Subject: Palletizing robot for our end-of-line range

Hello,

We sell conveyors, grippers and pallet stations from a catalogue to feed mills, bottlers and small packing plants. Customers keep asking for the machine in the middle: a four-axis palletizing robot arm that lifts sacks and cases off a conveyor and stacks them. We would take 200 a year.

It must carry 100 kg, gripper included, and reach 2,100 mm from its vertical turning axis. The load has to stay within 1° of level wherever it goes. The arm should swing through at least 280° in all, at 75°/s or more, and turn the load half a turn either way at 150°/s or more. Repeatability of ±0.5 mm is enough for sacks and cases. If the power fails, a full load must stay where it is.

Our grippers bolt to ISO 9409-1-100-6-M8. They need air at 6 bar from an 8 mm hose and a 24 V signal lead. The site gives 400 V three-phase; we supply the control cabinet, which stands apart.

The robot is bolted to a concrete floor indoors, in dust, at 5 to 40 °C. Its foot, with the cable sockets, must stay within 750 × 600 mm, because it stands between two pallets. Keep it under 750 kg so that an ordinary forklift can place it.

Our customers have a fitter, not a robot engineer. Motors must come off without stripping the arm, and levelling the load must be a job for hand tools.

We are aiming at a works cost below €15,000 for the arm without the cabinet. How and where it is made is up to you.

Regards,
Product manager, end-of-line equipment

The designer's answer:

**What 100 kg at 2,100 mm asks for**

The shoulder axis sits 210 mm ahead of the waist axis and 568 mm up. The lower arm is 860 mm, the forearm 920 mm, and the flange axis 165 mm beyond the wrist pivot. With the lower arm 70° forward and the forearm level, reach is 210 + 808 + 920 + 165 = 2,103 mm.

There the 981 N payload loads the shoulder with 981 × (0.808 + 0.920) = 1,695 N m and the elbow with 981 × 0.92 = 903 N m. With the links' own weight I estimate 2,790 and 1,120 N m, still to be tested.

**Keeping the load level, and other layout choices**

| Choice | Alternative | Why it loses |
|---|---|---|
| Two parallelograms hold the flange level | A fifth servo at the wrist | It must hold 981 × 0.165 = 162 N m at the arm's end, and adds a drive, a brake and cables to the cost |
| Elbow motor and reducer at the elbow | Drive at the shoulder with crank and push rod | The 37 kg at the elbow cost the shoulder only 293 N m, which it has to spare; the rod adds castings and pivots |
| No balancer | Spring or gas cylinder | The shoulder is rated at 4,450 N m against 2,790 |
| Waist motor beside the axis, hollow reducer | Motor on the axis | It would block the way for ten leads, which then have to go round the outside through 320° |

The first parallelogram is turret, rear link, rocker and lower arm. The second is rocker, tie rod, wrist horn and forearm. The tie rod has one right-hand and one left-hand rod end, so a fitter levels the flange by turning the rod with a bar and locking two nuts.

The forearm may rise 12° above level. There the front parallelogram is 15° from flat, and the payload alone puts 162 / (0.294 × sin 15.1°) = 2.1 kN in the rod. The elbow's peak torque can press the wrist up or down with at most 3,900 / 0.90 = 4.3 kN, which makes 9.3 kN in the rod. Pins and rod are sized for 10 kN. That doesn't cover a level push at the tool face: with the lower arm upright, the shoulder's peak makes 11,100 / 1.05 × 0.188 / (0.294 × sin 15.1°) = 26 kN, and more as the arm leans and the wrist comes lower, so the links must be sized for the worst pose or the torque limited.

The rear link is bowed. With the arm 70° forward, a straight one would pass 150 mm from the shoulder axis, inside the housing's 172 mm radius.

**Four drives**

Rated torque is the lower of the reducer's rating and motor × ratio × 0.8.

| Axis | Motor | Ratio | Rated / peak, N m | Top speed | Motor speed |
|---|---|---|---|---|---|
| Waist | 5.5 kW, 35 N m | 3.91 × 34.86 | 1,960 / 4,900 | 85°/s | 1,930 rpm |
| Shoulder | the same | 159 | 4,450 / 11,100 | 80°/s | 2,120 rpm |
| Elbow | 3.3 kW, 10.5 N m | 156 | 1,310 / 3,900 | 85°/s | 2,210 rpm |
| Flange | 0.6 kW, 1.9 N m | 107.66 | 163 / 490 | 165°/s | 2,960 rpm |

Sharing one motor type between waist and shoulder serves the cost aim and the spares shelf. At 80°/s the shoulder motor is limited by power: 5,500 W / 222 rad/s × 159 × 0.8 = 3,150 N m, still above 2,790.

Every motor has a spring-applied brake. The shoulder's holds 50 × 159 = 7,950 N m and the elbow's 16 × 156 = 2,500 N m. The links need no power to keep the load level.

Cycloidal reducers carry the links on their own bearings. I estimate 5,300 N m of tilt on the waist bearing in work, against 8,820, and 11,900 in an emergency stop, against a momentary 17,640. Eight M20 anchors share that stop, with about 10 kN on the worst one when the arm points at a corner: 11,900 × 0.297 / 0.352. Whether the floor holds isn't shown: each pair of anchors, 64 mm apart, pulls on one cone of concrete. The buyer has to name the floor's grade and thickness, and the anchors' spacing must be checked against them.

**Holding steel drives in an aluminium arm**

Three clusters of two M16 and six M12 screws join the lower arm to the shoulder reducer. With preloads of 103 and 55 kN and a friction of 0.15, they hold 0.15 × (6 × 103 × 0.082 + 18 × 55 × 0.107) = 23 kN m, twice the peak. Steel plates 5 mm thick under the heads spread the preload over the alloy. At the elbow, twelve M10 screws at full preload hold about 5.0 kN m against a peak of 3.9; what the scatter of tightening leaves of that is still to be worked out.

**Stops**

One dog under the turret meets a buffer at 161° each way, just past the working ±160°. The loaded arm, about 650 kg m², brings ½ × 650 × 1.484² ≈ 720 J at full speed, hence buffers 56 × 72 × 48 mm. Shoulder and elbow each have two steel blocks with bought round buffers, whose size must yet be checked against a full load at full speed.

**Materials and processes at 200 a year**

The cost aim decides the large pieces. Sand casting needs only patterns and core boxes, which 200 a year can pay for; metal dies of this size can't be recovered. The 750 kg limit leaves room for iron where the robot doesn't swing up and down.

| Pieces | Material | Process | What it asks of the shape |
|---|---|---|---|
| Base, waist housing, turret | Cast iron | Sand cast, milled | 1.5° draft, 3 mm stock on machined faces |
| Lower arm, forearm, wrist housing | Aluminium A356-T6 | Cored sand casting, milled | Openings that hold the cores |
| Rocker, rear link, link bracket, elbow journal | Ductile iron | Sand cast, machined | Bores that must line up are cut in one set-up |
| Pins, wrist shaft, tool flange | 42CrMo4 | Turned | Round forms, drilled in jigs |
| Centre gear, pinion | 16MnCr5 | Hobbed, hardened, ground | Free run-out for the hob |
| Tie rod, caps, sleeve, elbow adapter, stop blocks | C45 | Turned, or sawn and milled | Bar sizes |
| Seat plates; waist dog | 42CrMo4; S355 | Laser cut; flame cut | Flat outlines |
| Wrist adapter; waist buffers | Aluminium 6061-T6; polyurethane | Turned; milled from plate | Plain round and square forms |
| Adapter plate, covers, retainer | S235 | Laser cut, drilled | Flat outlines |

Motors, reducers, bearings, seals, rod ends, round buffers, connectors and warning plates are bought.

**Ten leads through four joints**

Power and signals enter through two connectors at the rear of the base. The harness lies in a spiral in the base cone and rises through a steel sleeve in the waist; about 1.2 m take up the twist. Four leads branch off to the waist and shoulder motors. Six go on through the lower arm, and four of those through the forearm, clamped on each side of a slack loop at each joint. The tool's air hose and signal lead end at two ports in the wrist. Lip seals and O-rings keep grease in and dust out.

**Assembly and service**

1. Build the waist reducer with its gear into the turret, add the waist housing, sleeve and dog, and set it on the base.
2. Fit the shoulder drive, stops and link bracket, then the lower arm.
3. Build the forearm on a bench with elbow drive and rocker, and bolt it on.
4. Fit the wrist, rear link, waist motor and tie rod, then level the flange.
5. Fit the waist stop and harness, fill with grease, and set the zeros with a 6 mm pin.

Each arm motor draws out along its own axis. The waist motor lifts out with its pinion, because the pinion is 60 mm across and the bore 66. The encoders' backup cell has its own pocket, walled off from the power connector.

**Check against the brief**

| Target | Verdict |
|---|---|
| 100 kg | Missed until the levelling links are sized for loads that hang deep; the drives hold it within their ratings: shoulder 2,790 of 4,450 N m, elbow 1,120 of 1,310; the mean torque of a stacking cycle, with acceleration, must be worked out before release; link weights to be tested |
| 2,100 mm reach | Met: 2,103 mm, with the tool face 674 mm above the floor; less at other heights |
| Level within 1° | To be tested; I estimate 0.14° |
| 280° swing, 75°/s | Met: 320°, 85°/s |
| Half turn either way, 150°/s | Met: ±360°, 165°/s |
| ±0.5 mm | To be tested |
| Holds on power failure | Met by the brakes' ratings: shoulder 7,950 against 2,790 N m, elbow 2,500 against 1,120 |
| Tool flange, air, signals, 400 V | Met; the ports don't turn with the flange, so the gripper's hose and lead need slack |
| Indoors, dust, 5 to 40 °C | To be tested; drives and bearings are sealed, and the tie rod's ends have a rubber seal on each side, since dust would wear open ball joints |
| Foot 750 × 600 mm | Met: 654 × 540 mm |
| Under 750 kg | Met: 650 kg |
| Motors off without stripping, levelling by hand | Met, but the arm must be propped or slung first, since the brake comes off with its motor; a warning plate beside the shoulder motor and another beside the elbow motor say so |
| €15,000 | Not costed, which must be done before release; served by levelling links, a shared motor type and sand castings |

Weak spots I accept, except where a change or a check is named:
- The elbow has the least rated torque and screw friction in hand; this stays open until its cycle torque and preload are worked out.
- The single lower arm stands beside the forearm, so the load twists it.
- The levelling links are softest with the forearm fully raised, and a load that hangs deep adds to the rod's force in hard braking. Only 0.7 of the 10 kN is left for that, which a tipping moment of 700 × 0.294 × sin 15.1° = 54 N m uses up: 100 kg hanging 0.5 m below the wrist pivot, braked at 1.1 m/s². The buyer has to name the deepest gripper and load. The rod's force must then be worked out from that depth and the hardest braking, and the links, their pins and the wrist horn sized for it before release.
- Only 7 mm of iron lies between the waist reducer's sealing bore and its screw threads, and 6 mm at the shoulder reducer. These sizes are still unchecked, and I order no pattern until they agree with the supplier's drawings.

One change is not in the model yet: links, pins and a wrist horn sized for the deepest gripper and load, and for the level push.

design.py (build123d, millimetres) builds the pieces and their assembly, and ends with product, the parts list, where each made piece names the folder of its shop programs. Its other words: bodies: what moves as one, the first standing still; joins: how the copies of a body hold; joints: a tree, each at 0 in the pose drawn; loops: pins that close a linkage; couples: gears, screws, belts and cables; cables: drawn only; order: each copy with the way it comes from, and how far; show: about six seconds of the product at work; stands: false if it is held, hung or bolted down; mounted: what a wall, door or bench holds; carries: the load of its use; yearly: how many are made in a year; spec: the ratings, loads, sizes and flows of such a product; drives: what moves each axis; tools: tool points with their payload; unit: two parts of one bought reducer or screw. Part 1 of 4:

FILE: design.py
"""Four-axis palletizing robot: 100 kg, 2100 reach. The arm points to -x.

A size named W_... is a distance from the waist axis toward the robot's left side (-y).
Links are built with X along them and Z = W, about the axis that they turn on.
"""

import functools
import math
from typing import NamedTuple

from build123d import *


# ---------------------------------------------------------------- skeleton
SHOULDER_X, SHOULDER_Z = -210, 568
ARM_LENGTH, FOREARM_LENGTH = 860, 920
LEAN, DROOP = 2.8, 41.8
REAR_OFFSET = (290, 54)  # short side of the rear parallelogram
FRONT_OFFSET = (-262, 134)  # short side of the front parallelogram
TOOL_X, TOOL_DROP = -165, 188  # tool face, from the wrist pivot
W_FOREARM = 136  # middle plane of forearm, wrist and flange
W_LINK, W_ROD = 83, 66  # middle planes of rear link and tie rod
WAIST_RANGE, ARM_RANGE, FOREARM_RANGE = 160, (-40, 70), (35, 165)  # each way; lower arm from upright; the angle inside the elbow
FOREARM_RISE = 12  # the most that the forearm is raised above level
WAIST_OVERRUN, OVERRUN, RISE_OVERRUN = 1.2, 1.5, 0.7  # degrees from the end of a range to its buffer

# ---------------------------------------------------------------- shop standards
STOCK, DRAFT = 3, 1.5  # machining stock and draft of the castings
BLEND, SMALL_BLEND = 4, 2.5  # their inside corners
PLAY, GRIP = 0.04, 0.01  # a pilot is under its bore by PLAY, a bearing journal over by GRIP
CLOSE_PLAY = 0.02  # on the pilots that centre a motor or a gear on its reducer
WIDE_PLAY = 0.15  # on the other milled pilots over 130 across
EDGE = 0.5  # lead-in chamfer
EDGE_BREAK = 0.4  # the programs break the castings' square cut edges by so much
RING_LEAD = (2 * math.tan(math.radians(30)), 2)  # width and length of the lead-in where an O-ring enters a bore
MARK_D = 6  # a pin through two such reamed holes sets an axis to zero
NIP = 0.3  # a pin ends so far short of its cap, which then clamps the bearing
DRILL_POINT = 140
PITCH = {3: 0.5, 4: 0.7, 5: 0.8, 6: 1, 8: 1.25, 10: 1.5, 12: 1.75, 16: 2}
PLUG_THREAD, PORT_THREAD = (10, 1), (16, 1.5)  # grease plugs; air and signal fittings
CLEARANCE = {3: 3.4, 4: 4.5, 5: 5.5, 6: 6.6, 8: 9, 10: 11, 12: 13.5, 16: 17.5}
COUNTERBORE = {5: 10, 6: 11, 8: 15, 10: 18, 12: 20, 16: 26}
HEAD = {3: (5.5, 2.5), 4: (7, 3), 5: (8.5, 4), 6: (10, 5), 8: (13, 6), 10: (16, 8), 12: (18, 10), 16: (24, 14)}  # ISO 4762: head, key
SUNK_HEAD = 2.24  # ISO 10642, in diameters
UP, DOWN, LEFT, RIGHT, REAR, FRONT = (0, 0, 1), (0, 0, -1), (0, -1, 0), (0, 1, 0), (1, 0, 0), (-1, 0, 0)
CLUSTER_ANGLES = (60, 180, 300)


class Holes(NamedTuple):
    """Like holes in one face. way points out of the metal; spots are their mouths."""

    kind: str  # tapped, drilled, reamed, bored, grooved, or faced: the stock over a disc is taken off
    way: tuple
    spots: list
    d: float
    depth: float
    through: bool = False
    head: float = 0  # counterbore or countersink; the width of a groove
    sunk: float = 0  # depth of the counterbore; 0 with a head is a countersink
    pitch: float = 0
    lead: tuple = (EDGE, EDGE)  # width and length of a bore's lead-in
    point: float = DRILL_POINT
    spare: float = 2  # how far the drill goes beyond a reamer


class Turned(NamedTuple):
    """A turned section along Z from start: steps of (diameter, where it ends); grooves of (root diameter, from, to)."""

    outside: list
    inside: list = []
    start: float = 0
    grooves: list = []
    lead: tuple = ()  # one longer lead-in: (whether it is inside, where, its width and length)


class Stop(NamedTuple):
    """A steel block that stands on z = 0, with a round polyurethane buffer screwed into its +Y face."""

    size: tuple
    screw: int
    screws: list
    buffer: tuple  # diameter, length, stud and its length
    rise: float  # of the buffer's axis


class Servo(NamedTuple):
    """An AC servo motor: flange face at z = 0, shaft to +z; stator, brake and encoder end at those depths."""

    frame: float
    body: float
    corner: float
    flange: float
    stator: float
    brake: float
    encoder: float
    spigot: float
    pcd: float
    screw: int
    shaft: float
    stub: float
    key: tuple
    end_screw: int
    cord: float
    sockets: tuple  # power and encoder: (diameter, across, depth)


class Reducer(NamedTuple):
    """A cycloidal reducer: the flange's seat at z = 0, the output to +z."""

    flange_d: float
    flange: float
    body_d: float
    front: float
    face: float
    spigot_d: float
    spigot: float
    rear_d: float
    rear: float
    carrier_d: float
    seal: tuple
    pcd: float
    screws: int
    screw: int
    cord: float
    band: float = 0  # where a groove runs round the case


def polar(r, angle, at=(0, 0)):
    return at[0] + r * math.cos(math.radians(angle)), at[1] + r * math.sin(math.radians(angle))


def ring(pcd, count, start=0, at=(0, 0)):
    return [polar(pcd / 2, start + k * 360 / count, at) for k in range(count)]


def clusters(points):
    """Three like clusters, one of them toward -X."""
    return [polar(y, middle + 90, polar(x, middle)) for middle in CLUSTER_ANGLES for x, y in points]


def corners(x, y, at=(0, 0)):
    return [(at[0] + i * x, at[1] + j * y) for i, j in ((1, 1), (-1, 1), (-1, -1), (1, -1))]


def on_z(points, z):
    return [(x, y, z) for x, y in points]


def on_w(points, w):
    return [(x, -w, z) for x, z in points]


def on_x(points, x):
    return [(x, y, z) for y, z in points]


def tapped(way, spots, m, depth, through=False):
    """m: a coarse size, or (diameter, pitch)."""
    d, pitch = (m, PITCH[m]) if m in PITCH else m
    return Holes("tapped", way, spots, d, depth, through, pitch=pitch)


def drilled(way, spots, d, depth, through=True):
    return Holes("drilled", way, spots, d, depth, through)


def clear(way, spots, m, depth, sunk=0):
    return Holes("drilled", way, spots, CLEARANCE[m], depth, True, COUNTERBORE[m] if sunk else 0, sunk)


def countersunk(way, spots, m, depth):
    return Holes("drilled", way, spots, CLEARANCE[m], depth, True, SUNK_HEAD * m)


def reamed(way, spots, d, depth, through=False):
    return Holes("reamed", way, spots, d, depth, through)


def pin_hole(way, spots):
    """For the shank of a diamond pin; it begins at the floor of the collar's seat."""
    return reamed(way, [tuple(Vector(spot) - Vector(way) * COLLAR_SEAT[1]) for spot in spots], DOWEL[0], DIAMOND_SHANK + 1)


def collar_seat(hole):
    return faced(hole.way, hole.spots, *COLLAR_SEAT)


def bored(way, spots, d, depth, through=False):
    return Holes("bored", way, spots, d, depth, through)


def sealed(bore):
    """The same bore with a lead-in for an O-ring."""
    return bore._replace(lead=RING_LEAD)


def jigged(holes):
    """The same blind holes as a jig's twist drill and reamer leave them."""
    return holes._replace(point=118, spare=0.5)


def lead_in(way, spots, d):
    """The chamfer at the other end of a through bore."""
    return Holes("bored", way, spots, d, 6)


def faced(way, spots, d, stock=STOCK):
    return Holes("faced", way, spots, d, stock)


def grooved(way, spots, bore, cord):
    """A face groove that squeezes its O-ring by a quarter."""
    return Holes("grooved", way, spots, bore + cord, 0.75 * cord, head=cord + 1)


def side(at, angle=0):
    """The frame of a link that turns about a level axis through at = (x, z)."""
    return Pos(at[0], 0, at[1]) * Rot(90, 0, angle)


def shifted(at, by):
    return at[0] + by[0], at[1] + by[1]


def placed(frame, points):
    return [tuple((frame * Pos(*p)).position) for p in points]


def out_of(place):
    return tuple(round(v, 4) for v in Plane(place).z_dir)


def behind(stop):
    """From the face of a stop's buffer to the middle of its block."""
    return Pos(0, -stop.buffer[1] - stop.size[1] / 2)


def stop_holes(stop):
    return clear(UP, on_z(stop.screws, stop.size[2]), stop.screw, stop.size[2], stop.screw + 1)


def stud_tap(stop):
    return tapped(RIGHT, [(0, stop.size[1] / 2, stop.rise)], stop.buffer[2], stop.buffer[3] + 3)


ORIGIN = [(0, 0)]
SHOULDER = (SHOULDER_X, SHOULDER_Z)
ELBOW = polar(ARM_LENGTH, 90 + LEAN, SHOULDER)
PIVOT = polar(FOREARM_LENGTH, 180 + DROOP, ELBOW)
LINK_FOOT, LINK_HEAD = shifted(SHOULDER, REAR_OFFSET), shifted(ELBOW, REAR_OFFSET)
ROD_HEAD, ROD_FOOT = shifted(ELBOW, FRONT_OFFSET), shifted(PIVOT, FRONT_OFFSET)

# ---------------------------------------------------------------- bought drives
BIG = Servo(180, 172, 42, 20, 270, 360, 420, 114.3, 200, 12, 35, 65, (10, 8, 45), 12, 3, ((34, -22, 315), (22, 24, 392)))
MID = Servo(130, 126, 28, 12, 140, 195, 235, 110, 145, 8, 24, 55, (8, 7, 36), 8, 2, ((23, -16, 166), (22, 22, 216)))
SMALL = Servo(60, 60, 8, 8, 62, 116, 152, 50, 70, 5, 14, 30, (5, 5, 18), 5, 1.5, ((12, 10, 78), (12, -10, 78)))
MOTOR_SPIGOT, SOCKET_HEIGHT = 4, 10
J1 = Reducer(347, 22, 300, 93, 101, 300, 10, 300, 10, 260, (260, 290, 16), 326, 16, 12, 3)
J2 = Reducer(325, 25, 274, 69, 75, 272, 18, 260, 50, 235, (235, 265, 15), 296, 16, 12, 3)
J3 = Reducer(238, 22, 200, 48, 54, 202, 14, 184, 48, 160, (160, 190, 13), 220, 12, 10, 3)
J4 = Reducer(133, 12, 113, 55, 59, 100, 8, 100, 8, 90, (90, 105, 7), 123, 12, 5, 2, 32)
J1_RATIO, J2_RATIO, J3_RATIO, J4_RATIO = 34.86, 159, 156, 107.66
J2_INPUT, J3_INPUT, J4_INPUT = (48, 34, 140), (40, 26, 155), (22, 14, 72)  # sleeve, gear, tip from the motor's face
J2_INPUT_SEAL, J3_INPUT_SEAL, J4_INPUT_SEAL = (48, 68, 10), (40, 55, 8), (22, 35, 7)
BONDED_SEALS = {12: (12.7, 18, 1.5), 8: (8.7, 13, 1), 5: (5.7, 9, 1)}  # under the input gears' screws
DOWEL = (8, 20)
DIAMOND_PLAY, DIAMOND_LAND, DIAMOND_ANGLE = 0.03, 1.5, 60  # the relieved head of a diamond pin
DIAMOND_GRIP, DIAMOND_SHANK = 0.02, 8.5  # its shank is pressed in, so that it can't turn
COLLAR, COLLAR_SEAT = (11, 1.5), (12, 1.7)  # its collar is caught in a spot face between the two pieces

# ---------------------------------------------------------------- harness
# Each lead's diameter, and its place in the waist sleeve
LEADS = {
    "J1 power": (13, (2, 13)), "J1 encoder": (7, (12.5, 10.5)), "J2 power": (13, (-12.5, 4)), "J2 encoder": (7, (-8.5, 14)), "J3 power": (11, (2, -14)),
    "J3 encoder": (7, (12, -9)), "J4 power": (8, (-10, -8)), "J4 encoder": (6, (2, -4.5)), "tool": (6, (8, 1)), "air": (8, (-1.5, 2.5)),
}
WAIST_BUNDLE_D, BUNDLE_D, WRIST_BUNDLE_D = 40, 27, 20  # what saddles and grommets grip
HOLDER_WIDTH, HOLDER_FOOT = 20, 8
CELL_LEAD_D = 4


def holder_rise(bundle):
    return bundle / 2 + 11.5


def holder_screws(bundle):
    return [(0, s * (bundle / 2 + 12.5)) for s in (-1, 1)]


# ---------------------------------------------------------------- base
FOOT_SIZE, FOOT_CORNER, FOOT_TOP = (580, 540), 150, 32
FOOT_RELIEF = (300, 260, 5)  # the cross between the four feet
PAD_TOP, PAD_DIAGONAL = 37, 385
ANCHORS = [*corners(238, 182), *corners(190, 224)]  # M20 anchors
BASE_TOP, BASE_ROOF = 162, 134
CONE_R, CONE_WALL = (217, 188), 22
DUCT_WIDTH, DUCT_TOP = 170, 150
BOX_X, BOX_WIDTH, BOX_TOP, BOX_WALL = (255, 355), 300, 178, 14
BOX_MOUTH = ((-128, 92), 43, 161)  # sides, bottom, top
BOX_MIDDLE = (BOX_MOUTH[1] + BOX_MOUTH[2]) / 2
CONE_PAD = (28, 196, 158)  # on the cone's left side: width, face, top
CELL_POCKET, POCKET_AT, POCKET_FLOOR, COVER_SEAT = (66, 102, 6), (302, 109), 104, 154  # the cell's own room in the box's far side
COVER_SIZE, COVER_SCREWS = (84, 136, 4), corners(28, 60)
CLAMP_AT, DUCT_CEILING = (172, 0), 130  # the harness is clamped where the duct meets the cone
WAIST_PILOT, WAIST_SCREWS, WAIST_DOWEL = 240, ring(290, 12, 15), [(0, 145)]
STOP_X, STOP_LENGTH = 286, 56
STOP_SCREWS = corners(12, 60, (3, 0))
VALVE_AT = (340, 0)  # it turns clear of the stop when it is screwed in
PLATE_SCREWS = [(y, BOX_MIDDLE + z) for y in (-139, 139) for z in (-52, 0, 52)]
BASE_FEET = faced(DOWN, on_z(ORIGIN, 0), 760)
BASE_ANCHORS = drilled(DOWN, on_z(ANCHORS, 0), 22, PAD_TOP)
BASE_ANCHOR_SEATS = faced(UP, on_z(ANCHORS, PAD_TOP - 2), 40, 2)
BASE_FACE = faced(UP, on_z(ORIGIN, BASE_TOP), 2 * CONE_R[1] + 4)
BASE_PILOT = bored(UP, on_z(ORIGIN, BASE_TOP), WAIST_PILOT, BASE_TOP - BASE_ROOF, True)
BASE_SCREW_HOLES = clear(UP, on_z(WAIST_SCREWS, BASE_TOP), 12, BASE_TOP - BASE_ROOF)
BASE_SCREW_SEATS = faced(DOWN, on_z(WAIST_SCREWS, BASE_ROOF + 2), COUNTERBORE[12], 2)
BASE_DOWEL = reamed(UP, on_z(WAIST_DOWEL, BASE_TOP), DOWEL[0], 11)
BASE_STOP_TAPS = tapped(UP, on_z([(STOP_X + x, y) for x, y in STOP_SCREWS], BOX_TOP), 10, BOX_TOP - BOX_MOUTH[2], True)
BASE_VALVE_TAP = tapped(UP, on_z([VALVE_AT], BOX_TOP), PORT_THREAD, BOX_TOP - BOX_MOUTH[2], True)
BASE_EARTH_SEAT = faced(REAR, on_x([(-105, 80)], BOX_X[0] + BOX_WALL + 1), 18, 2)  # bare metal, masked from the paint
BASE_EARTH_TAP = tapped(REAR, BASE_EARTH_SEAT.spots, 6, BOX_WALL + 1, True)
BASE_COVER_TAPS = tapped(RIGHT, on_w([shifted(POCKET_AT, p) for p in COVER_SCREWS], -COVER_SEAT), 5, 14)
BASE_CELL_PORT = drilled(RIGHT, on_w([shifted(POCKET_AT, (-18, -34))], -POCKET_FLOOR), 12, POCKET_FLOOR - BOX_MOUTH[0][1])
BASE_CLAMP_TAPS = tapped(DOWN, on_z([shifted(CLAMP_AT, p) for p in holder_screws(WAIST_BUNDLE_D)], DUCT_CEILING), 6, 14)

# connector plate: X across the box, Y up, its inner face at z = 0
PLATE_SIZE, PLATE_THICKNESS, PLATE_CORNER = (BOX_WIDTH, BOX_TOP - FOOT_TOP), 4, 2
PLATE_RISE = (BOX_TOP + FOOT_TOP) / 2 - BOX_MIDDLE
CONNECTOR_CUT, CONNECTOR_AT, CONNECTOR_SCREWS = (35, 82), [(-36, 0), (36, 0)], (16, 51.5)  # size 16B rectangular connectors
CONNECTOR_FLANGE, CONNECTOR_DEPTH, CONNECTOR_COLLAR = (43, 113, 4), 30, 9
CONNECTOR_LOCKS, LOCK_BUSH = [(0, -50), (0, 50)], (10, 6)  # a hood's two locking screws go into bushes of that diameter and thread
BOARD_SIZE, BOARD_SCREWS, BOARD_STAND, BOARD_THICKNESS = (56, 96), corners(23, 43), 10, 1.6
BOARD_PLUG, CELL_AT, CELL_PEGS = (20, -16), (-14, 26), [(-8, 23.25), (-20, -23.25)]  # an AA holder with two pegs
PLATE_HOLES = countersunk(UP, on_z([(y, z - BOX_MIDDLE) for y, z in PLATE_SCREWS], PLATE_THICKNESS), 5, PLATE_THICKNESS)
PLATE_CONNECTOR_TAPS = tapped(UP, on_z([p for at in CONNECTOR_AT for p in corners(*CONNECTOR_SCREWS, at)], PLATE_THICKNESS), 4, PLATE_THICKNESS, True)
PLATE_LOCK_HOLES = drilled(UP, on_z([shifted(at, p) for at in CONNECTOR_AT for p in CONNECTOR_LOCKS], PLATE_THICKNESS), LOCK_BUSH[0] + 0.5, PLATE_THICKNESS)
COVER_HOLES = countersunk(UP, on_z(COVER_SCREWS, PLATE_THICKNESS), 5, PLATE_THICKNESS)
COVER_BOARD_TAPS = tapped(UP, on_z(BOARD_SCREWS, PLATE_THICKNESS), 3, PLATE_THICKNESS, True)
BASE_PLATE_TAPS = tapped(REAR, on_x(PLATE_SCREWS, BOX_X[1]), 5, 14)

# waist stop: a wedge on the box, a buffer on each side, a dog under the turret. The dog's flank meets a buffer's whole
# width squarely; 130 cm3 of polyurethane, squeezed by half, take the 720 J of the loaded arm at full speed with 75 kN.
STOP_ANGLE = 180 - WAIST_RANGE - WAIST_OVERRUN
STOP_WIDTH, STOP_FOOT, STOP_HEIGHT = 152, 22, 96
BUFFER_SIZE, BUFFER_R, BUFFER_CORNER = (56, 72, 48), 278, 3
DOG_NOSE, DOG_HEIGHT, DOG_REACH = 24, 48, BUFFER_R + BUFFER_SIZE[0] / 2  # half width; as long as the buffers need
BUFFER_SCREWS, BUFFER_RISE = [(-12, 24), (12, 24)], STOP_FOOT + 2 + BUFFER_SIZE[1] / 2  # above the dog's path
BUFFER_BACK = DOG_NOSE + BUFFER_SIZE[2]
BUFFER_SEATS = [Pos(-STOP_X, 0) * Rot(0, 0, s * STOP_ANGLE) * Plane((BUFFER_R, -s * BUFFER_BACK, BUFFER_RISE), x_dir=(-s, 0, 0), z_dir=(0, s, 0)).location for s in (-1, 1)]
STOP_HOLES = clear(UP, on_z(STOP_SCREWS, STOP_FOOT), 10, STOP_FOOT, 11)
STOP_TAPS = [tapped(out_of(seat), placed(seat, BUFFER_SCREWS), 6, 13) for seat in BUFFER_SEATS]
SHOULDER_SCREW = (8, 16, 6, 11)  # ISO 7379, so that the buffer isn't crushed: shoulder and its length, thread and its length
BUFFER_HOLES = Holes("drilled", UP, on_z(BUFFER_SCREWS, BUFFER_SIZE[2]), 8.2, BUFFER_SIZE[2], True, 14, BUFFER_SIZE[2] - SHOULDER_SCREW[1])
DOG_BAR, DOG_SPAN, DOG_PITCH_R, DOG_STEP = (172, 204), 32, 185, 8.5  # its bar follows the waist for so many degrees each way
DOG_SCREWS = [polar(DOG_PITCH_R, 180 + (k - 3.5) * DOG_STEP) for k in range(8)]
DOG_DOWELS = [polar(DOG_PITCH_R, 180 + k * DOG_STEP) for k in (-2, 2)]
WAIST_MARK_ANGLE = 180 - 3 * DOG_STEP
DOG_HOLES = clear(DOWN, on_z(DOG_SCREWS, 0), 10, DOG_HEIGHT, 11)
DOG_DOWEL_HOLES = jigged(reamed(UP, on_z(DOG_DOWELS, DOG_HEIGHT), DOWEL[0], 11))
DOG_MARK = reamed((*polar(1, WAIST_MARK_ANGLE), 0), on_z([polar(DOG_BAR[1], WAIST_MARK_ANGLE)], DOG_HEIGHT / 2), MARK_D, DOG_BAR[1] - DOG_BAR[0], True)

# ---------------------------------------------------------------- waist
WAIST_D, WAIST_BORE, WAIST_TOP = 336, 310, 250
J1_SEAT = 288
J1_FACE = J1_SEAT - J1.face
WAIST_UNDER = BASE_TOP - 4
DRAIN_R, DRAIN_ANGLE, DRAIN_Z, DRAIN_D = 68, 120, 175, 9  # down through the carrier, then out through the far side
J1_CARRIER_SCREWS, J1_DOWEL, J1_DRAIN = ring(190, 9, 20), [(95, 0)], [polar(DRAIN_R, DRAIN_ANGLE)]
SLEEVE_D, SLEEVE_SCREWS = 70, ring(92, 4, 45)
WAIST_UNDERSIDE = faced(DOWN, on_z(ORIGIN, WAIST_UNDER), WAIST_D + 4)
WAIST_FLOOR = faced(UP, on_z(ORIGIN, J1_FACE + 3), J1.carrier_d + 24)
WAIST_RECESS = bored(UP, on_z(ORIGIN, J1_FACE + 3), J1.carrier_d + WIDE_PLAY, 3)
WAIST_SLEEVE_BORE = bored(DOWN, on_z(ORIGIN, WAIST_UNDER), SLEEVE_D, J1_FACE - WAIST_UNDER, True)
WAIST_CARRIER_HOLES = clear(DOWN, on_z(J1_CARRIER_SCREWS, WAIST_UNDER), 16, J1_FACE - WAIST_UNDER)
WAIST_TAPS = tapped(DOWN, on_z(WAIST_SCREWS, BASE_TOP), 12, J1_FACE - BASE_TOP + 3, True)
WAIST_SLEEVE_TAPS = tapped(DOWN, on_z(SLEEVE_SCREWS, WAIST_UNDER), 6, 13)
WAIST_DRAIN_TAP = tapped((*polar(1, DRAIN_ANGLE), 0), on_z([polar(WAIST_D / 2, DRAIN_ANGLE)], DRAIN_Z), PLUG_THREAD, 12)
WAIST_DRAIN = drilled(WAIST_DRAIN_TAP.way, WAIST_DRAIN_TAP.spots, DRAIN_D, WAIST_D / 2 - DRAIN_R, False)
WAIST_SUMP = drilled(UP, on_z(J1_DRAIN, J1_FACE), 11, J1_FACE - DRAIN_Z + 6, False)
WAIST_GROOVE, WAIST_SLEEVE_GROOVE = grooved(UP, on_z(ORIGIN, J1_FACE), 155, 3), grooved(DOWN, on_z(ORIGIN, WAIST_UNDER), 75, 2)
WAIST_BASE_DOWEL = reamed(DOWN, on_z(WAIST_DOWEL, BASE_TOP), DOWEL[0], 11)
WAIST_CARRIER_DOWEL = pin_hole(UP, on_z(J1_DOWEL, J1_FACE))
WAIST_MARK = reamed(DOG_MARK.way, on_z([polar(WAIST_D / 2 - 1.5, WAIST_MARK_ANGLE)], WAIST_TOP - DOG_HEIGHT / 2), MARK_D, 12, True)

MODULE, PINION_TEETH, GEAR_TEETH, BACKLASH = 2.5, 22, 86, 0.15
J1_MOTOR_ANGLE, J1_MOTOR_Z = 70, 395
J1_MOTOR_AT = polar(MODULE * (PINION_TEETH + GEAR_TEETH) / 2, J1_MOTOR_ANGLE)
GEAR_Z, GEAR_WIDTH, GEAR_BEARING, SUN_D, SUN_BORE = 305, 22, (85, 110, 13), 128, 76  # bearing 61817
GEAR_SCREWS = ring(112, 6)
GEAR = Turned([(MODULE * (GEAR_TEETH + 2), GEAR_WIDTH), (91, 24), (GEAR_BEARING[0] + GRIP, 24 + GEAR_BEARING[2])], [(SUN_D + PLAY, 3), (SUN_BORE, 24 + GEAR_BEARING[2])])
GEAR_HOLES = clear(UP, on_z(GEAR_SCREWS, GEAR_WIDTH), 8, GEAR_WIDTH - 3, 9)
PINION_TEETH_AT = (J1_MOTOR_Z - GEAR_Z - GEAR_WIDTH - 2, J1_MOTOR_Z - GEAR_Z + 2)  # from the motor's face
PINION = Turned([(48, PINION_TEETH_AT[0]), (MODULE * (PINION_TEETH + 2), PINION_TEETH_AT[1])], [(BIG.shaft + PLAY / 2, BIG.stub), (0, 79), (COUNTERBORE[12], PINION_TEETH_AT[1])], 6)
PINION_HOLE = clear(UP, on_z(ORIGIN, PINION.inside[1][1]), 12, PINION.inside[1][1] - BIG.stub)
PINION_KEYWAY = (BIG.key[0], 20.8, 59)  # DIN 6885: width, floor from the axis, end
PINION_RUN_OUT = drilled(REAR, [(PINION.outside[0][0] / 2, 0, PINION_KEYWAY[2])], 11, 8)  # the slotting tool ends in it
SLEEVE_LENGTH, SLEEVE_BORE = 208, 62
SLEEVE = Turned([(108, 6), (SLEEVE_D - PLAY, SLEEVE_LENGTH)], [(SLEEVE_BORE, SLEEVE_LENGTH)], lead=(False, SLEEVE_LENGTH, (2, 7)))  # its nose eases the seal's lip on
GUIDE_BORE, GUIDE_LIP, GUIDE_LENGTH = 50, (74, 6), 14  # a bell-mouthed bush in each end of the sleeve
SLEEVE_HOLES = clear(DOWN, on_z(SLEEVE_SCREWS, 0), 6, SLEEVE.outside[0][1])
SLEEVE_SEAL = (SLEEVE_D, 90, 10)

# ---------------------------------------------------------------- turret
SKIRT_R, SKIRT_Z, DECK_Z, LIP_R, LIP_HEIGHT = 194, 250, 350, 213, 11
LIP_NOTCH = (205, -122, -68)  # radius, from, to
CHAMBER_R, CHAMBER_TOP, DECK_BOSS = 141, 331, (56, 357)
GEAR_BEARING_Z = GEAR_Z + GEAR.outside[1][1]
GEAR_FLOAT = 0.5  # end room over the centre gear's upper bearing, so that the reducer's screws don't clamp its two bearings
ADAPTER_Z, ADAPTER_PILOT, ADAPTER_SCREWS, PINION_BORE = 377, 116, ring(92, 8, 22.5), 66
BARREL_R, W_FACE, W_BARREL, W_J2_SEAT, W_J2_FLOOR = 172, 112, -18, 85, 20
W_WALL, W_GUSSET = (62, 108), (45, 86)
WALL = [(-165, 340), (118, 340), (118, 505, 20), (-60, 690), (-165, 600)]
GUSSET = [(70, 340), (165, 340), (165, 478, 70), (105, 520), (70, 520)]
PEDESTAL_BACK = [(-115, 322), (-115, 340), (-159, 362, 20), (-159, 420)]  # it runs into the deck with a cove
PEDESTAL = [(-290, 420), (-207, 365, 60), (-168, 322), *PEDESTAL_BACK]
# On the far side the pedestal swells into a buttress, which runs down the skirt and spreads over the deck
BUTTRESS, BUTTRESS_EDGE = [PEDESTAL[0], (-176, 296), *PEDESTAL_BACK], 10
W_PEDESTAL, W_BUTTRESS = W_BARREL + 10, 40
BUTTRESS_SECTION = [(-W_BUTTRESS, 290), (92, 290), (-W_PEDESTAL, 384, 30), (-W_PEDESTAL, 430), (-W_BUTTRESS, 430)]
WINDOWS = ([(-159, 350), (-95, 350), (-95, 408, 18), (-159, 408)], [(-35, 350), (55, 350), (55, 445, 30), (-35, 445, 24)])
LAND = [(-100, 680), (-62, 680, 10), (34, 572, 14), (34, 538, 14), (-60, 538)]
BRACKET_PADS = ([(-20, 456, 8), (48, 456, 8), (48, 488, 8), (-20, 488, 8)], [(68, 376, 8), (116, 376, 8), (116, 432, 8), (68, 432, 8)])
WALL_TAB = ([(-96, 670), (-54, 670), (-56, 726, 4), (-94, 726, 4)], 24)
WALL_STEPS, WALL_STEP = [(26 - 13 * k, 603 + 13.5 * k) for k in range(3)], (16, 7)  # ledges on the wall's slope
EYE_R, EYE_ANGLES = 168, (126.25, 261.25, 351.25)  # M16 eyebolts (DIN 580) round the centre of mass lift the robot: three on the deck, between the case screws
EYE_BOSS = ((-230, -15), 22, 746)  # and one on the barrel; place, radius, top
SHOULDER_STOP = Stop((56, 50, 76), 12, [(-15, 12), (15, 12)], (50, 30, 10, 20), 52)
EAR_ANGLE, EAR_HALF = 227, 10  # on the arm
SHOULDER_STOP_R, W_STOP_SEAT, W_STOP_BOSS = 190, 100, (40, 111)
STOP_FACES = [(90 + a + hand * (OVERRUN + EAR_HALF) + EAR_ANGLE, hand) for a, hand in zip(ARM_RANGE, (-1, 1))]  # back and forward
SHOULDER_SEATS = [side(SHOULDER, angle + 90 + 90 * hand) * Pos(-hand * SHOULDER_STOP_R, 0, W_STOP_SEAT) * behind(SHOULDER_STOP) for angle, hand in STOP_FACES]
STOP_BOSS, STOP_SLOT = (125, 10, 22), (125, 250, SHOULDER_STOP.size[1] + 0.1)  # root radius, front and heel; from and to which radius, width
BRACKET_SCREWS, BRACKET_DOWELS = [(-7, 472), (33, 472), (102, 418), (102, 390)], [(13, 472), (80, 404)]
HOLDER_AT, HOLDER_RISE, HOLDER_SCREWS = (-190, 698), holder_rise(BUNDLE_D), holder_screws(BUNDLE_D)
DECK_HOLDER_R, DECK_HOLDER_ANGLE = 160, 150
DECK_HOLDER_AT = polar(DECK_HOLDER_R, DECK_HOLDER_ANGLE)
SHOULDER_MARK_R, ELBOW_MARK_R = 179, 143
WARNING_PLATE, WARNING_SCREWS = (80, 40, 1.5), [(-34, 0), (34, 0)]  # beside the motors whose brakes hold the arm up
SHOULDER_WARNING, ELBOW_WARNING = (0, -128), (185, 34)  # from each axis: on the barrel, under the motor, and on the rocker
WARNING_HOLES = clear(UP, on_z(WARNING_SCREWS, WARNING_PLATE[2]), 4, WARNING_PLATE[2])
J1_CASE_SCREWS = ring(J1.pcd, J1.screws, J1_MOTOR_ANGLE)[1:]  # none under the pinion
TURRET_UNDERSIDE = faced(DOWN, on_z(ORIGIN, SKIRT_Z), 2 * LIP_R + 4)
TURRET_J1_RECESS = bored(DOWN, on_z(ORIGIN, SKIRT_Z), J1.flange_d + 3, J1_SEAT - SKIRT_Z)
TURRET_J1_PILOT = sealed(bored(DOWN, on_z(ORIGIN, J1_SEAT), J1.spigot_d + CLOSE_PLAY, J1.spigot + 1))
TURRET_J1_TAPS = tapped(DOWN, on_z(J1_CASE_SCREWS, J1_SEAT), J1.screw, 27)
TURRET_GEAR_BOSS = faced(DOWN, on_z(ORIGIN, GEAR_BEARING_Z), 132)
TURRET_GEAR_SEAT = bored(DOWN, on_z(ORIGIN, GEAR_BEARING_Z), GEAR_BEARING[1] + CLOSE_PLAY, GEAR_BEARING[2] + GEAR_FLOAT)  # the ring slides in, out of sight
TURRET_GEAR_RELIEF = faced(DOWN, on_z(ORIGIN, GEAR_BEARING_Z + GEAR_BEARING[2] + 1), 102, 1)
TURRET_SEAL_SEAT = bored(DOWN, TURRET_GEAR_RELIEF.spots, SLEEVE_SEAL[1], SLEEVE_SEAL[2])
TURRET_DOG_TAPS = tapped(DOWN, on_z(DOG_SCREWS, SKIRT_Z), 10, 27)
TURRET_DOG_DOWEL, TURRET_DOG_PIN = reamed(DOWN, on_z(DOG_DOWELS[:1], SKIRT_Z), DOWEL[0], 11), pin_hole(DOWN, on_z(DOG_DOWELS[1:], SKIRT_Z))
TURRET_BOSS_FACE = faced(UP, on_z([J1_MOTOR_AT], ADAPTER_Z + 2), 132)
TURRET_PINION_BORE = bored(UP, TURRET_BOSS_FACE.spots, PINION_BORE, ADAPTER_Z + 2 - GEAR_Z + 4)
TURRET_ADAPTER_TAPS = tapped(UP, on_z([shifted(J1_MOTOR_AT, p) for p in ADAPTER_SCREWS], ADAPTER_Z + 2), 8, 17)
TURRET_FILL_SEAT = faced(UP, on_z([(128, 22)], DECK_Z - 2), 18, 2)
TURRET_FILL_TAP = tapped(UP, TURRET_FILL_SEAT.spots, PLUG_THREAD, DECK_Z - 2 - CHAMBER_TOP, True)
TURRET_J2_RECESS = bored(LEFT, on_w([SHOULDER], W_FACE), J2.flange_d + 4, W_FACE - W_J2_SEAT)
TURRET_J2_PILOT = sealed(bored(LEFT, on_w([SHOULDER], W_J2_SEAT), J2.spigot_d + CLOSE_PLAY, J2.spigot + 2))
TURRET_J2_TAPS = tapped(LEFT, on_w(ring(J2.pcd, J2.screws, 0, SHOULDER), W_J2_SEAT), J2.screw, 29)
TURRET_BRACKET_TAPS = tapped(LEFT, on_w(BRACKET_SCREWS, W_FACE), 10, 21)
TURRET_BRACKET_DOWEL, TURRET_BRACKET_PIN = reamed(LEFT, on_w(BRACKET_DOWELS[:1], W_FACE), DOWEL[0], 11), pin_hole(LEFT, on_w(BRACKET_DOWELS[1:], W_FACE))
TURRET_SPARE_TAPS = tapped(LEFT, on_w([(-29, 558), (11, 558)], W_FACE), 8, 16)
TURRET_STOP_TAPS = tapped(LEFT, [p for seat in SHOULDER_SEATS for p in placed(seat, SHOULDER_STOP.screws)], SHOULDER_STOP.screw, 31)
TURRET_MOTOR_FACE = faced(RIGHT, on_w([SHOULDER], W_BARREL), 2 * BARREL_R)
TURRET_MOTOR_PILOT = bored(RIGHT, TURRET_MOTOR_FACE.spots, BIG.spigot + CLOSE_PLAY, MOTOR_SPIGOT + 2)
TURRET_INPUT_SEAT = bored(RIGHT, on_w([SHOULDER], W_BARREL + MOTOR_SPIGOT + 2), J2_INPUT_SEAL[1], J2_INPUT_SEAL[2] + 2)
TURRET_MOTOR_TAPS = tapped(RIGHT, on_w(ring(BIG.pcd, 4, 45, SHOULDER), W_BARREL), BIG.screw, 24)
TURRET_GREASE_TAPS = tapped(RIGHT, on_w(ring(224, 2, 0, SHOULDER), W_BARREL), PLUG_THREAD, W_J2_FLOOR - W_BARREL, True)
TURRET_HOLDER_TAPS = tapped(RIGHT, on_w([shifted(HOLDER_AT, p) for p in HOLDER_SCREWS], W_BARREL), 6, 14)
TURRET_DECK_TAPS = tapped(UP, on_z([polar(y, DECK_HOLDER_ANGLE + 90, DECK_HOLDER_AT) for _, y in HOLDER_SCREWS], DECK_Z), 6, 14)
TURRET_EYE_TAPS = tapped(UP, on_z([polar(EYE_R, a) for a in EYE_ANGLES], DECK_Z) + on_z([EYE_BOSS[0]], EYE_BOSS[2]), 16, 30)
TURRET_MARK = reamed(LEFT, on_w([polar(SHOULDER_MARK_R, 270, SHOULDER)], W_WALL[1]), MARK_D, 12)
TURRET_WARNING_TAPS = tapped(RIGHT, on_w([shifted(shifted(SHOULDER, SHOULDER_WARNING), p) for p in WARNING_SCREWS], W_BARREL), 4, 9)

ADAPTER_THICKNESS = J1_MOTOR_Z - ADAPTER_Z
ADAPTER_SOCKET = bored(DOWN, on_z(ORIGIN, 0), ADAPTER_PILOT, 2)
ADAPTER_GROOVE = grooved(DOWN, on_z(ORIGIN, ADAPTER_SOCKET.depth), 106, 2)
ADAPTER_MOTOR_PILOT = bored(UP, on_z(ORIGIN, ADAPTER_THICKNESS), BIG.spigot + PLAY, MOTOR_SPIGOT + 0.5)
ADAPTER_BORE = bored(UP, on_z(ORIGIN, ADAPTER_THICKNESS - ADAPTER_MOTOR_PILOT.depth), PINION_BORE, 11.5, True)
ADAPTER_HOLES = countersunk(UP, on_z(ADAPTER_SCREWS, ADAPTER_THICKNESS - ADAPTER_MOTOR_PILOT.depth), 8, 11.5)
ADAPTER_TAPS = tapped(UP, on_z(ring(BIG.pcd, 4, 45), ADAPTER_THICKNESS), BIG.screw, ADAPTER_THICKNESS, True)

# ---------------------------------------------------------------- link pivots
BOSS, BOSS_R, BOSS_GAP, PIN_BODY, PIN_HEAD = 38, 32, 9, 30, (54, 6)
PIN_SCREWS = ring(42, 4)
LINK_BEARING, ROD_BALL = (25, 47, 12), (20, 29, 16)  # bearing 6005; ball of a size 20 rod end
PIN_SHOULDER = PIN_HEAD[1] + BOSS + BOSS_GAP
LINK_PIN = Turned([PIN_HEAD, (PIN_BODY - PLAY / 2, PIN_SHOULDER), (LINK_BEARING[0] + GRIP, PIN_SHOULDER + 2 * LINK_BEARING[2] - NIP)])
ROD_PIN = Turned([PIN_HEAD, (PIN_BODY - PLAY / 2, PIN_SHOULDER), (ROD_BALL[0] - GRIP, PIN_SHOULDER + ROD_BALL[2] - NIP)])
PIN_HOLES = countersunk(DOWN, on_z(PIN_SCREWS, 0), 4, PIN_HEAD[1])
PIN_CAP = Turned([PIN_HEAD, (PIN_BODY, 12)])
CAP_HOLE = countersunk(DOWN, on_z(ORIGIN, 0), 10, PIN_CAP.outside[-1][1])
W_LINK_GAP, W_ROD_GAP = LINK_BEARING[2] + BOSS_GAP, ROD_BALL[2] / 2 + BOSS_GAP  # from a link's middle to its boss
W_BRACKET_BOSS, W_HORN_BOSS = W_LINK + W_LINK_GAP + BOSS, W_ROD + W_ROD_GAP + BOSS  # faces under the pins' heads
W_REAR_BOSS, W_FRONT_BOSS = W_LINK - W_LINK_GAP - BOSS, W_ROD - W_ROD_GAP - BOSS


def pin_tap(pin):
    return tapped(UP, on_z(ORIGIN, pin.outside[-1][1]), 10, 22)


def pin_seat(way, at, w):
    """Face, bore and four taps for the head of a link pin."""
    return faced(way, on_z([at], w), 2 * BOSS_R + 14), bored(way, on_z([at], w), PIN_BODY, BOSS, True), tapped(way, on_z([shifted(at, p) for p in PIN_SCREWS], w), 4, 12)


# link bracket: X, Y as x, z of the robot
W_BRACKET = 136
BRACKET = [(118, 622), (48, 622), (50, 490, 22), (-21, 490, 16), (-21, 447, 14), (53, 447, 30), (55, 366, 22), (118, 366, 20)]
BRACKET_PANEL = [(106, 572, 6), (62, 572, 6), (66, 440, 6), (106, 440, 6)]
BRACKET_SEAT = pin_seat(UP, LINK_FOOT, W_BRACKET_BOSS)
BRACKET_HOLES = clear(UP, on_z(BRACKET_SCREWS, W_BRACKET), 10, W_BRACKET - W_FACE, 11)
BRACKET_DOWEL_HOLES = reamed(DOWN, on_z(BRACKET_DOWELS, W_FACE), DOWEL[0], 11)
BRACKET_ISLAND = 2 * BOSS_R + 14  # left round the boss when the back is faced
BRACKET_BOSS_BACK = faced(DOWN, on_z([LINK_FOOT], W_BRACKET_BOSS - BOSS), 2 * BOSS_R + 14)

# rear link: X from the lower pin to the upper, bowed to -Y
LINK_THICKNESS, LINK_BOSS, LINK_RIM, LINK_RIB, LINK_POCKET = 30, 34, 8, 5, 6
LINK_BOW = [(12, 27), (265, -182, 165), (852, 24), (868, -17), (216, -265, 215), (-19, -22)]
LINK_RIBS = [
    [(820, -27), (771, -10), (753, -52), (676, -43), (654, -96), (528, -93), (506, -147), (436, -124), (411, -186), (335, -157), (306, -218), (254, -158), (243, -218), (208, -140), (180, -200), (177, -115), (96, -133), (93, -48), (30, -66)],
    [(303, -160), (243, -218)],
]
LINK_ENDS = [(0, 0), (ARM_LENGTH, 0)]
LINK_FACES = [faced(way, on_z(LINK_ENDS, W_LINK + way[2] * LINK_BOSS / 2), 2 * BOSS_R + 6) for way in (UP, DOWN)]
LINK_SEATS = bored(UP, LINK_FACES[0].spots, LINK_BEARING[1] - 2 * GRIP, LINK_BOSS / 2 + LINK_BEARING[2])
LINK_THROATS = bored(UP, on_z(LINK_ENDS, W_LINK - LINK_BEARING[2]), 41, LINK_BOSS / 2 - LINK_BEARING[2], True)
LINK_TOOLING = drilled(UP, on_z([(46, -38), (210, -189), (557, -113), (782, -31)], W_LINK + LINK_THICKNESS / 2 - LINK_POCKET), 5.5, LINK_THICKNESS - 2 * LINK_POCKET)  # it is held and hung by these
LINK_CLIP = (49.5, 1.75, 1.85)  # DIN 472 47: groove, ring, groove width

# tie rod
ROD_D, ROD_THREAD, ROD_END_LENGTH, ROD_END_D, ROD_NUT = 32, (20, 1.5), 77, 53, (30, 16)  # rod ends: ISO 12240-4, size 20, female
ROD_SHOULDER, ROD_TIP = 99, 47  # from each pin
ROD = Turned([(ROD_THREAD[0], ROD_SHOULDER), (ROD_D, FOREARM_LENGTH - ROD_SHOULDER), (ROD_THREAD[0], FOREARM_LENGTH - ROD_TIP)], [], ROD_TIP)
ROD_BAR_HOLE = drilled(RIGHT, [(0, ROD_D / 2, ROD_SHOULDER + 30)], 8, ROD_D)  # for the bar that turns it to level the flange

# ---------------------------------------------------------------- lower arm
SHOULDER_HUB, ELBOW_HUB, ARM_CROWN, ARM_BACK_SLOPE, ARM_EDGE = 138, 103, 0.03, 0.8, 6
ARM_WAIST = [(160, 120), (280, 104), (420, 88), (570, 83), (700, 88)]  # half widths along the arm
ARM_ROWS = [  # X, outer face, its half width, the bevel's slope, inner face, its half width
    (-145, 210, 100, 0.10, 182, 130),
    (-70, 240, 90, 0.30, 182, 130),
    (0, 278, 76, 0.55, 182, 130),
    (70, 320, 64, 0.72, 184, 118),
    (140, 345, 60, 0.76, 190, 98),
    (220, 349, 56, 0.82, 196, 82),
    (320, 347, 53, 0.88, 202, 68),
    (440, 340, 50, 0.92, 205, 58),
    (580, 328, 48, 0.92, 202, 58),
    (700, 310, 48, 0.80, 192, 68),
    (790, 281, 58, 0.45, 187, 86),
    (870, 251, 72, 0.20, 186, 98),
    (970, 222, 76, 0.10, 186, 98),
]
ARM_ROOM = [(150, 210, 320, 90), (220, 213, 328, 88), (320, 219, 330, 81), (440, 222, 323, 69), (580, 219, 311, 66), (694, 210, 293, 70)]  # X, from, to, half width
W_J2_FACE, W_J3_SEAT = W_J2_SEAT + J2.face, 130
W_J3_FACE = W_J3_SEAT + J3.face
# The class 12.9 screws bear on steel plates, which spread their preload (M16 103 kN, M12 55, M10 45) to about 200 MPa on the alloy.
W_SHOULDER_SEATS, W_ELBOW_SEATS, SEAT_PLATE = 206, 217, 5
SEAT_PAD = 2  # a plate's pad is so much larger than it, and so much above the scoop's floor
SHOULDER_POCKET, ELBOW_POCKET, ELBOW_THROAT = 125, 90, [((790, 52), 22), ((734, 18), 18)]
ARM_PADS, ARM_PAD = [(206, 360), (603, 338)], (33, 68, 9)  # X and height; size
FLANK_PAD, FLANK_PAD_AT, FLANK_SLOPE = (155, 34, 6), (157, -120, 245), 7.3  # on the rear flank
SHOULDER_LUG = [(-125, 40), (-140, 30, 20), (-197, 15, 12), (-197, -15, 12), (-140, -30, 20), (-125, -40)]
ELBOW_LUG = [(836, 90), (880, 90), (879, 166, 4), (845, 166, 4)]
EAR_R = (160, 206)  # its radial flanks
EAR_SIDE = [(120, 40), (148, 24, 40), (EAR_R[0], EAR_HALF, 12), (EAR_R[1], EAR_HALF, 3)]  # radius, angle, corner: it flares into the hub
STOP_EAR = [(*polar(r, EAR_ANGLE + s * a), *corner) for s in (-1, 1) for r, a, *corner in EAR_SIDE[::-s]]
W_SHOULDER_LUG, W_ELBOW_LUG, W_STOP_EAR = (180, 206), (188, 207), (127, 206)
EAR_RELIEF = [(0, W_STOP_EAR[0]), (EAR_R[0], W_STOP_EAR[0]), (J2.body_d / 2 + 5, W_J2_FACE, 12), (0, W_J2_FACE)]  # round the reducer's case
ARM_PORTS, PORT_D, W_ARM_PORTS = [(270, 0), (560, 0)], 56, 194
BIG_CLUSTER, SMALL_CLUSTER = [polar(82, a) for a in (-10, 10)], [polar(107, 12.4 * k - 31) for k in range(6)]
ELBOW_CLUSTER = [*[polar(66, a) for a in (-16, 0, 16)], (47, 0)]
J2_BIG_SCREWS, J2_SMALL_SCREWS, J3_SCREWS = map(clusters, (BIG_CLUSTER, SMALL_CLUSTER, ELBOW_CLUSTER))
SHOULDER_PLATE, ELBOW_PLATE = (119, 31, 13, (64, 24, 10)), (78, 16, 12, (35, 9, 8))  # outer radius, half angle, margin, inner corner
SHOULDER_PLATE_HOLES = [clear(UP, on_z(points, SEAT_PLATE), m, SEAT_PLATE) for points, m in ((BIG_CLUSTER, 16), (SMALL_CLUSTER, 12))]
ELBOW_PLATE_HOLES = [clear(UP, on_z(ELBOW_CLUSTER, SEAT_PLATE), 10, SEAT_PLATE)]
J2_DOWEL, J3_DOWEL, J3_FILL = [(100, 0)], [polar(62, 120)], [(61, 0)]
AT_ELBOW = (ARM_LENGTH, 0)
ARM_SHOULDER_FACE = faced(DOWN, on_z(ORIGIN, W_J2_FACE - 3), 2 * SHOULDER_HUB - 6)
ARM_SHOULDER_RECESS = bored(DOWN, ARM_SHOULDER_FACE.spots, J2.carrier_d + WIDE_PLAY, 3)
ARM_ELBOW_FACE = faced(DOWN, on_z([AT_ELBOW], W_J3_FACE - 3), 2 * ELBOW_HUB - 10)
ARM_ELBOW_RECESS = bored(DOWN, ARM_ELBOW_FACE.spots, J3.carrier_d + WIDE_PLAY, 3)
ARM_BIG_HOLES = clear(DOWN, on_z(J2_BIG_SCREWS, W_J2_FACE), 16, W_SHOULDER_SEATS + STOCK - W_J2_FACE)
ARM_SMALL_HOLES = clear(DOWN, on_z(J2_SMALL_SCREWS, W_J2_FACE), 12, W_SHOULDER_SEATS + STOCK - W_J2_FACE)
ARM_ELBOW_HOLES = clear(DOWN, on_z([shifted(AT_ELBOW, p) for p in J3_SCREWS], W_J3_FACE), 10, W_ELBOW_SEATS + STOCK - W_J3_FACE)
ARM_SHOULDER_SEATS = faced(UP, on_z(ORIGIN, W_SHOULDER_SEATS), 2 * (SHOULDER_PLATE[0] + SEAT_PAD + 1))
ARM_ELBOW_SEATS = faced(UP, on_z([AT_ELBOW], W_ELBOW_SEATS), 2 * (ELBOW_PLATE[0] + SEAT_PAD + 1))
W_FILL = W_ELBOW_SEATS - SEAT_PAD - 2
ARM_FILL_SEAT = faced(UP, on_z([shifted(AT_ELBOW, J3_FILL[0])], W_FILL), 18, 2)
ARM_FILL_TAP = tapped(UP, ARM_FILL_SEAT.spots, PLUG_THREAD, W_FILL - W_J3_FACE, True)
ARM_FILL_GROOVE = grooved(DOWN, on_z([shifted(AT_ELBOW, J3_FILL[0])], W_J3_FACE), 14, 2)
ARM_DOWELS = [pin_hole(DOWN, on_z(J2_DOWEL, W_J2_FACE)), pin_hole(DOWN, on_z([shifted(AT_ELBOW, J3_DOWEL[0])], W_J3_FACE))]
ARM_MARKS = [reamed(UP, on_z([at], top), MARK_D, top - low, True) for at, (low, top) in (((-SHOULDER_MARK_R, 0), W_SHOULDER_LUG), (polar(ELBOW_MARK_R, 88, AT_ELBOW), W_ELBOW_LUG))]
ARM_PORT_FACES = faced(DOWN, on_z(ARM_PORTS, W_ARM_PORTS), 84)
ARM_PORT_BORES = bored(DOWN, ARM_PORT_FACES.spots, PORT_D, 28)  # right into the hollow, so that the plugs pass

# ---------------------------------------------------------------- forearm and elbow
DRUM_R, DRUM_WIDTH, TIP_R, TIP_WIDTH, FOREARM_WALL = 131, 82, 46, 64, 10
FOREARM_ROWS = [(70, 102, 39, 31), (905, 34, 30, 27.5)]  # X, half depth, half width of the flanges and of the web

FOREARM_ROOM = (96, 872)
FOREARM_WINDOWS = [(217, 66), (748, 32)]
FOREARM_INLET, FOREARM_OUTLET, INLET_D = (166, 46), (800, 0), 36  # harness ports in the far side
W_DRUM = (W_FOREARM - DRUM_WIDTH / 2, W_FOREARM + DRUM_WIDTH / 2)
AT_TIP = (FOREARM_LENGTH, 0)
PIVOT_BEARING, PIVOT_SEAL, PIVOT_CLIP, PIVOT_SPAN = (35, 62, 18), (45, 62, 7), (65, 2, 2.15), 12  # 32007 tapered rollers, DIN 472 62
PIVOT_CUP, PIVOT_SHIM = 14, (35, 45, 1)  # DIN 988 shims fill the fork's width
PIVOT_SPACER = Turned([(42, 2.5), (PIVOT_BEARING[1] - 1, PIVOT_SPAN - 2.5), (42, PIVOT_SPAN)], [(PIVOT_BEARING[0] + 0.2, PIVOT_SPAN)])  # its length, ground to suit, sets the rollers' preload
J3_CASE_SCREWS = ring(J3.pcd, J3.screws)
DRUM_FACES = [faced(UP, on_z(ORIGIN, W_DRUM[1]), 2 * DRUM_R + 4), faced(DOWN, on_z(ORIGIN, W_DRUM[0]), 2 * DRUM_R + 4)]
DRUM_RECESS = bored(UP, DRUM_FACES[0].spots, J3.flange_d + 6, W_DRUM[1] - W_J3_SEAT)
DRUM_BORE = sealed(bored(UP, on_z(ORIGIN, W_J3_SEAT), J3.spigot_d + WIDE_PLAY, W_J3_SEAT - W_DRUM[0], True))
DRUM_HOLES = clear(UP, on_z(J3_CASE_SCREWS, W_J3_SEAT), J3.screw, W_J3_SEAT - W_DRUM[0])
TIP_FACES = [faced(way, on_z([AT_TIP], W_FOREARM + way[2] * TIP_WIDTH / 2), 2 * TIP_R + 4) for way in (UP, DOWN)]
TIP_BORE = bored(UP, TIP_FACES[0].spots, PIVOT_BEARING[1] - 4 * GRIP, TIP_WIDTH, True)
DRUM_LEAD_IN, TIP_LEAD_IN = sealed(lead_in(DOWN, DRUM_FACES[1].spots, DRUM_BORE.d)), lead_in(DOWN, TIP_FACES[1].spots, TIP_BORE.d)
CLIP_SEAT = PIVOT_SPAN / 2 - PIVOT_CLIP[1]  # each cup pushes its ring against the groove's inner wall
PIVOT_GROOVES = [W_FOREARM - CLIP_SEAT - PIVOT_CLIP[2], W_FOREARM + CLIP_SEAT]
W_INLET = W_FOREARM - 32
INLET_FACE = faced(DOWN, on_z([FOREARM_INLET, FOREARM_OUTLET], W_INLET), 58)
INLET_BORE = bored(DOWN, INLET_FACE.spots, INLET_D, 15, True)
FOREARM_MARK = jigged(reamed(UP, on_z([(ELBOW_MARK_R, 0)], W_FOREARM + FOREARM_ROWS[0][3] - 0.3), MARK_D, 12))

ROCKER_BEARING = (120, 150, 16)  # 61824
W_ROCKER, W_ROCKER_HUB = (26, 47), (24, 62)
ROCKER_HUB, ROCKER_BELLY, ROCKER_END = 95, 82, 31
W_J3_MOTOR = 2
JOURNAL_SCREWS, RETAINER_SCREWS = ring(92, 8, 22.5), ring(170, 6)
W_JOURNAL_SHOULDER = W_ROCKER_HUB[0] + 2 * ROCKER_BEARING[2]
JOURNAL_THROAT = 70  # the journal alone lines the motor up with the reducer: it takes the adapter's pilot and the reducer's rear one
JOURNAL = Turned(
    [(ROCKER_BEARING[0] + 2 * GRIP, W_JOURNAL_SHOULDER), (128, 68), (244, W_DRUM[0]), (J3.spigot_d, W_DRUM[0] + 11)], [(JOURNAL_THROAT, 80), (J3.rear_d + CLOSE_PLAY, W_DRUM[0] + 11)],
    W_ROCKER_HUB[0], [(J3.spigot_d - 4.8, W_DRUM[0] + 3, W_DRUM[0] + 7)], (True, W_ROCKER_HUB[0], RING_LEAD),
)
JOURNAL_CASE_TAPS = tapped(UP, on_z(J3_CASE_SCREWS, W_DRUM[0]), J3.screw, 18)
JOURNAL_END_TAPS = tapped(DOWN, on_z(JOURNAL_SCREWS, JOURNAL.start), 8, 16)
JOURNAL_DRAIN_TAP = tapped((*polar(1, 75), 0), on_z([polar(JOURNAL.outside[2][0] / 2, 75)], 82), PLUG_THREAD, 12)
JOURNAL_DRAIN = jigged(drilled(JOURNAL_DRAIN_TAP.way, JOURNAL_DRAIN_TAP.spots, DRAIN_D, 42, False))
ELBOW_ADAPTER = Turned([(168, 16), (128, JOURNAL.start), (JOURNAL_THROAT - CLOSE_PLAY, 35)], [(MID.spigot + CLOSE_PLAY, 7), (J3_INPUT_SEAL[1], 17), (46, 35)], W_J3_MOTOR, [(65.2, 27, 31)])
ELBOW_ADAPTER_HOLES = clear(DOWN, on_z(JOURNAL_SCREWS, 7), 8, JOURNAL.start - 7, 9)
ELBOW_ADAPTER_TAPS = tapped(DOWN, on_z(ring(MID.pcd, 4, 45), W_J3_MOTOR), MID.screw, 14, True)
STAY_SCREWS, STAY_HOLDER, STAY_THICKNESS = [(75, -14), (75, 14)], (105, 90), 6  # a plate beside the motor carries the clamp of its leads
STAY = [(84, -26, 4), (67, -26, 4), (67, 102, 4), (140, 102, 4), (140, 76, 8), (84, 10, 20)]
ELBOW_ADAPTER_STAY_TAPS = tapped(DOWN, on_z(STAY_SCREWS, W_J3_MOTOR), 6, 14, True)
STAY_HOLES = clear(UP, on_z(STAY_SCREWS, STAY_THICKNESS), 6, STAY_THICKNESS)
STAY_TAPS = tapped(UP, on_z([shifted(STAY_HOLDER, (y, x)) for x, y in holder_screws(WRIST_BUNDLE_D)], STAY_THICKNESS), 6, STAY_THICKNESS, True)
RETAINER_D, RETAINER_BORE, RETAINER_THICKNESS = 186, 142, 6
RETAINER_HOLES = countersunk(DOWN, on_z(RETAINER_SCREWS, 0), 5, RETAINER_THICKNESS)
ROCKER_HUB_FACES = [faced(DOWN, on_z(ORIGIN, W_ROCKER_HUB[0]), 2 * ROCKER_HUB + 4), faced(UP, on_z(ORIGIN, W_ROCKER_HUB[1]), 2 * ROCKER_HUB + 4)]
ROCKER_SEAT = bored(DOWN, ROCKER_HUB_FACES[0].spots, ROCKER_BEARING[1] - 2 * GRIP, 2 * ROCKER_BEARING[2])
ROCKER_THROAT = bored(DOWN, on_z(ORIGIN, W_JOURNAL_SHOULDER), RETAINER_BORE, W_ROCKER_HUB[1] - W_JOURNAL_SHOULDER, True)
ROCKER_TAPS = tapped(DOWN, on_z(RETAINER_SCREWS, W_ROCKER_HUB[0]), 5, 12)
ROCKER_TOOLING = drilled(UP, on_z([(-114, 14), (-82, 80), (112, -22), (98, 60)], W_ROCKER[1]), 6.6, W_ROCKER[1] - W_ROCKER[0])  # it is held and hung by these
ROCKER_WARNING_TAPS = tapped(DOWN, on_z([shifted(ELBOW_WARNING, p) for p in WARNING_SCREWS], W_ROCKER[0]), 4, 9)
ROCKER_PINS = [pin_seat(DOWN, REAR_OFFSET, W_REAR_BOSS), pin_seat(DOWN, FRONT_OFFSET, W_FRONT_BOSS)]
ROCKER_BOSS_FACES = [faced(UP, on_z([at], w + BOSS), 2 * BOSS_R + 6) for at, w in ((REAR_OFFSET, W_REAR_BOSS), (FRONT_OFFSET, W_FRONT_BOSS))]
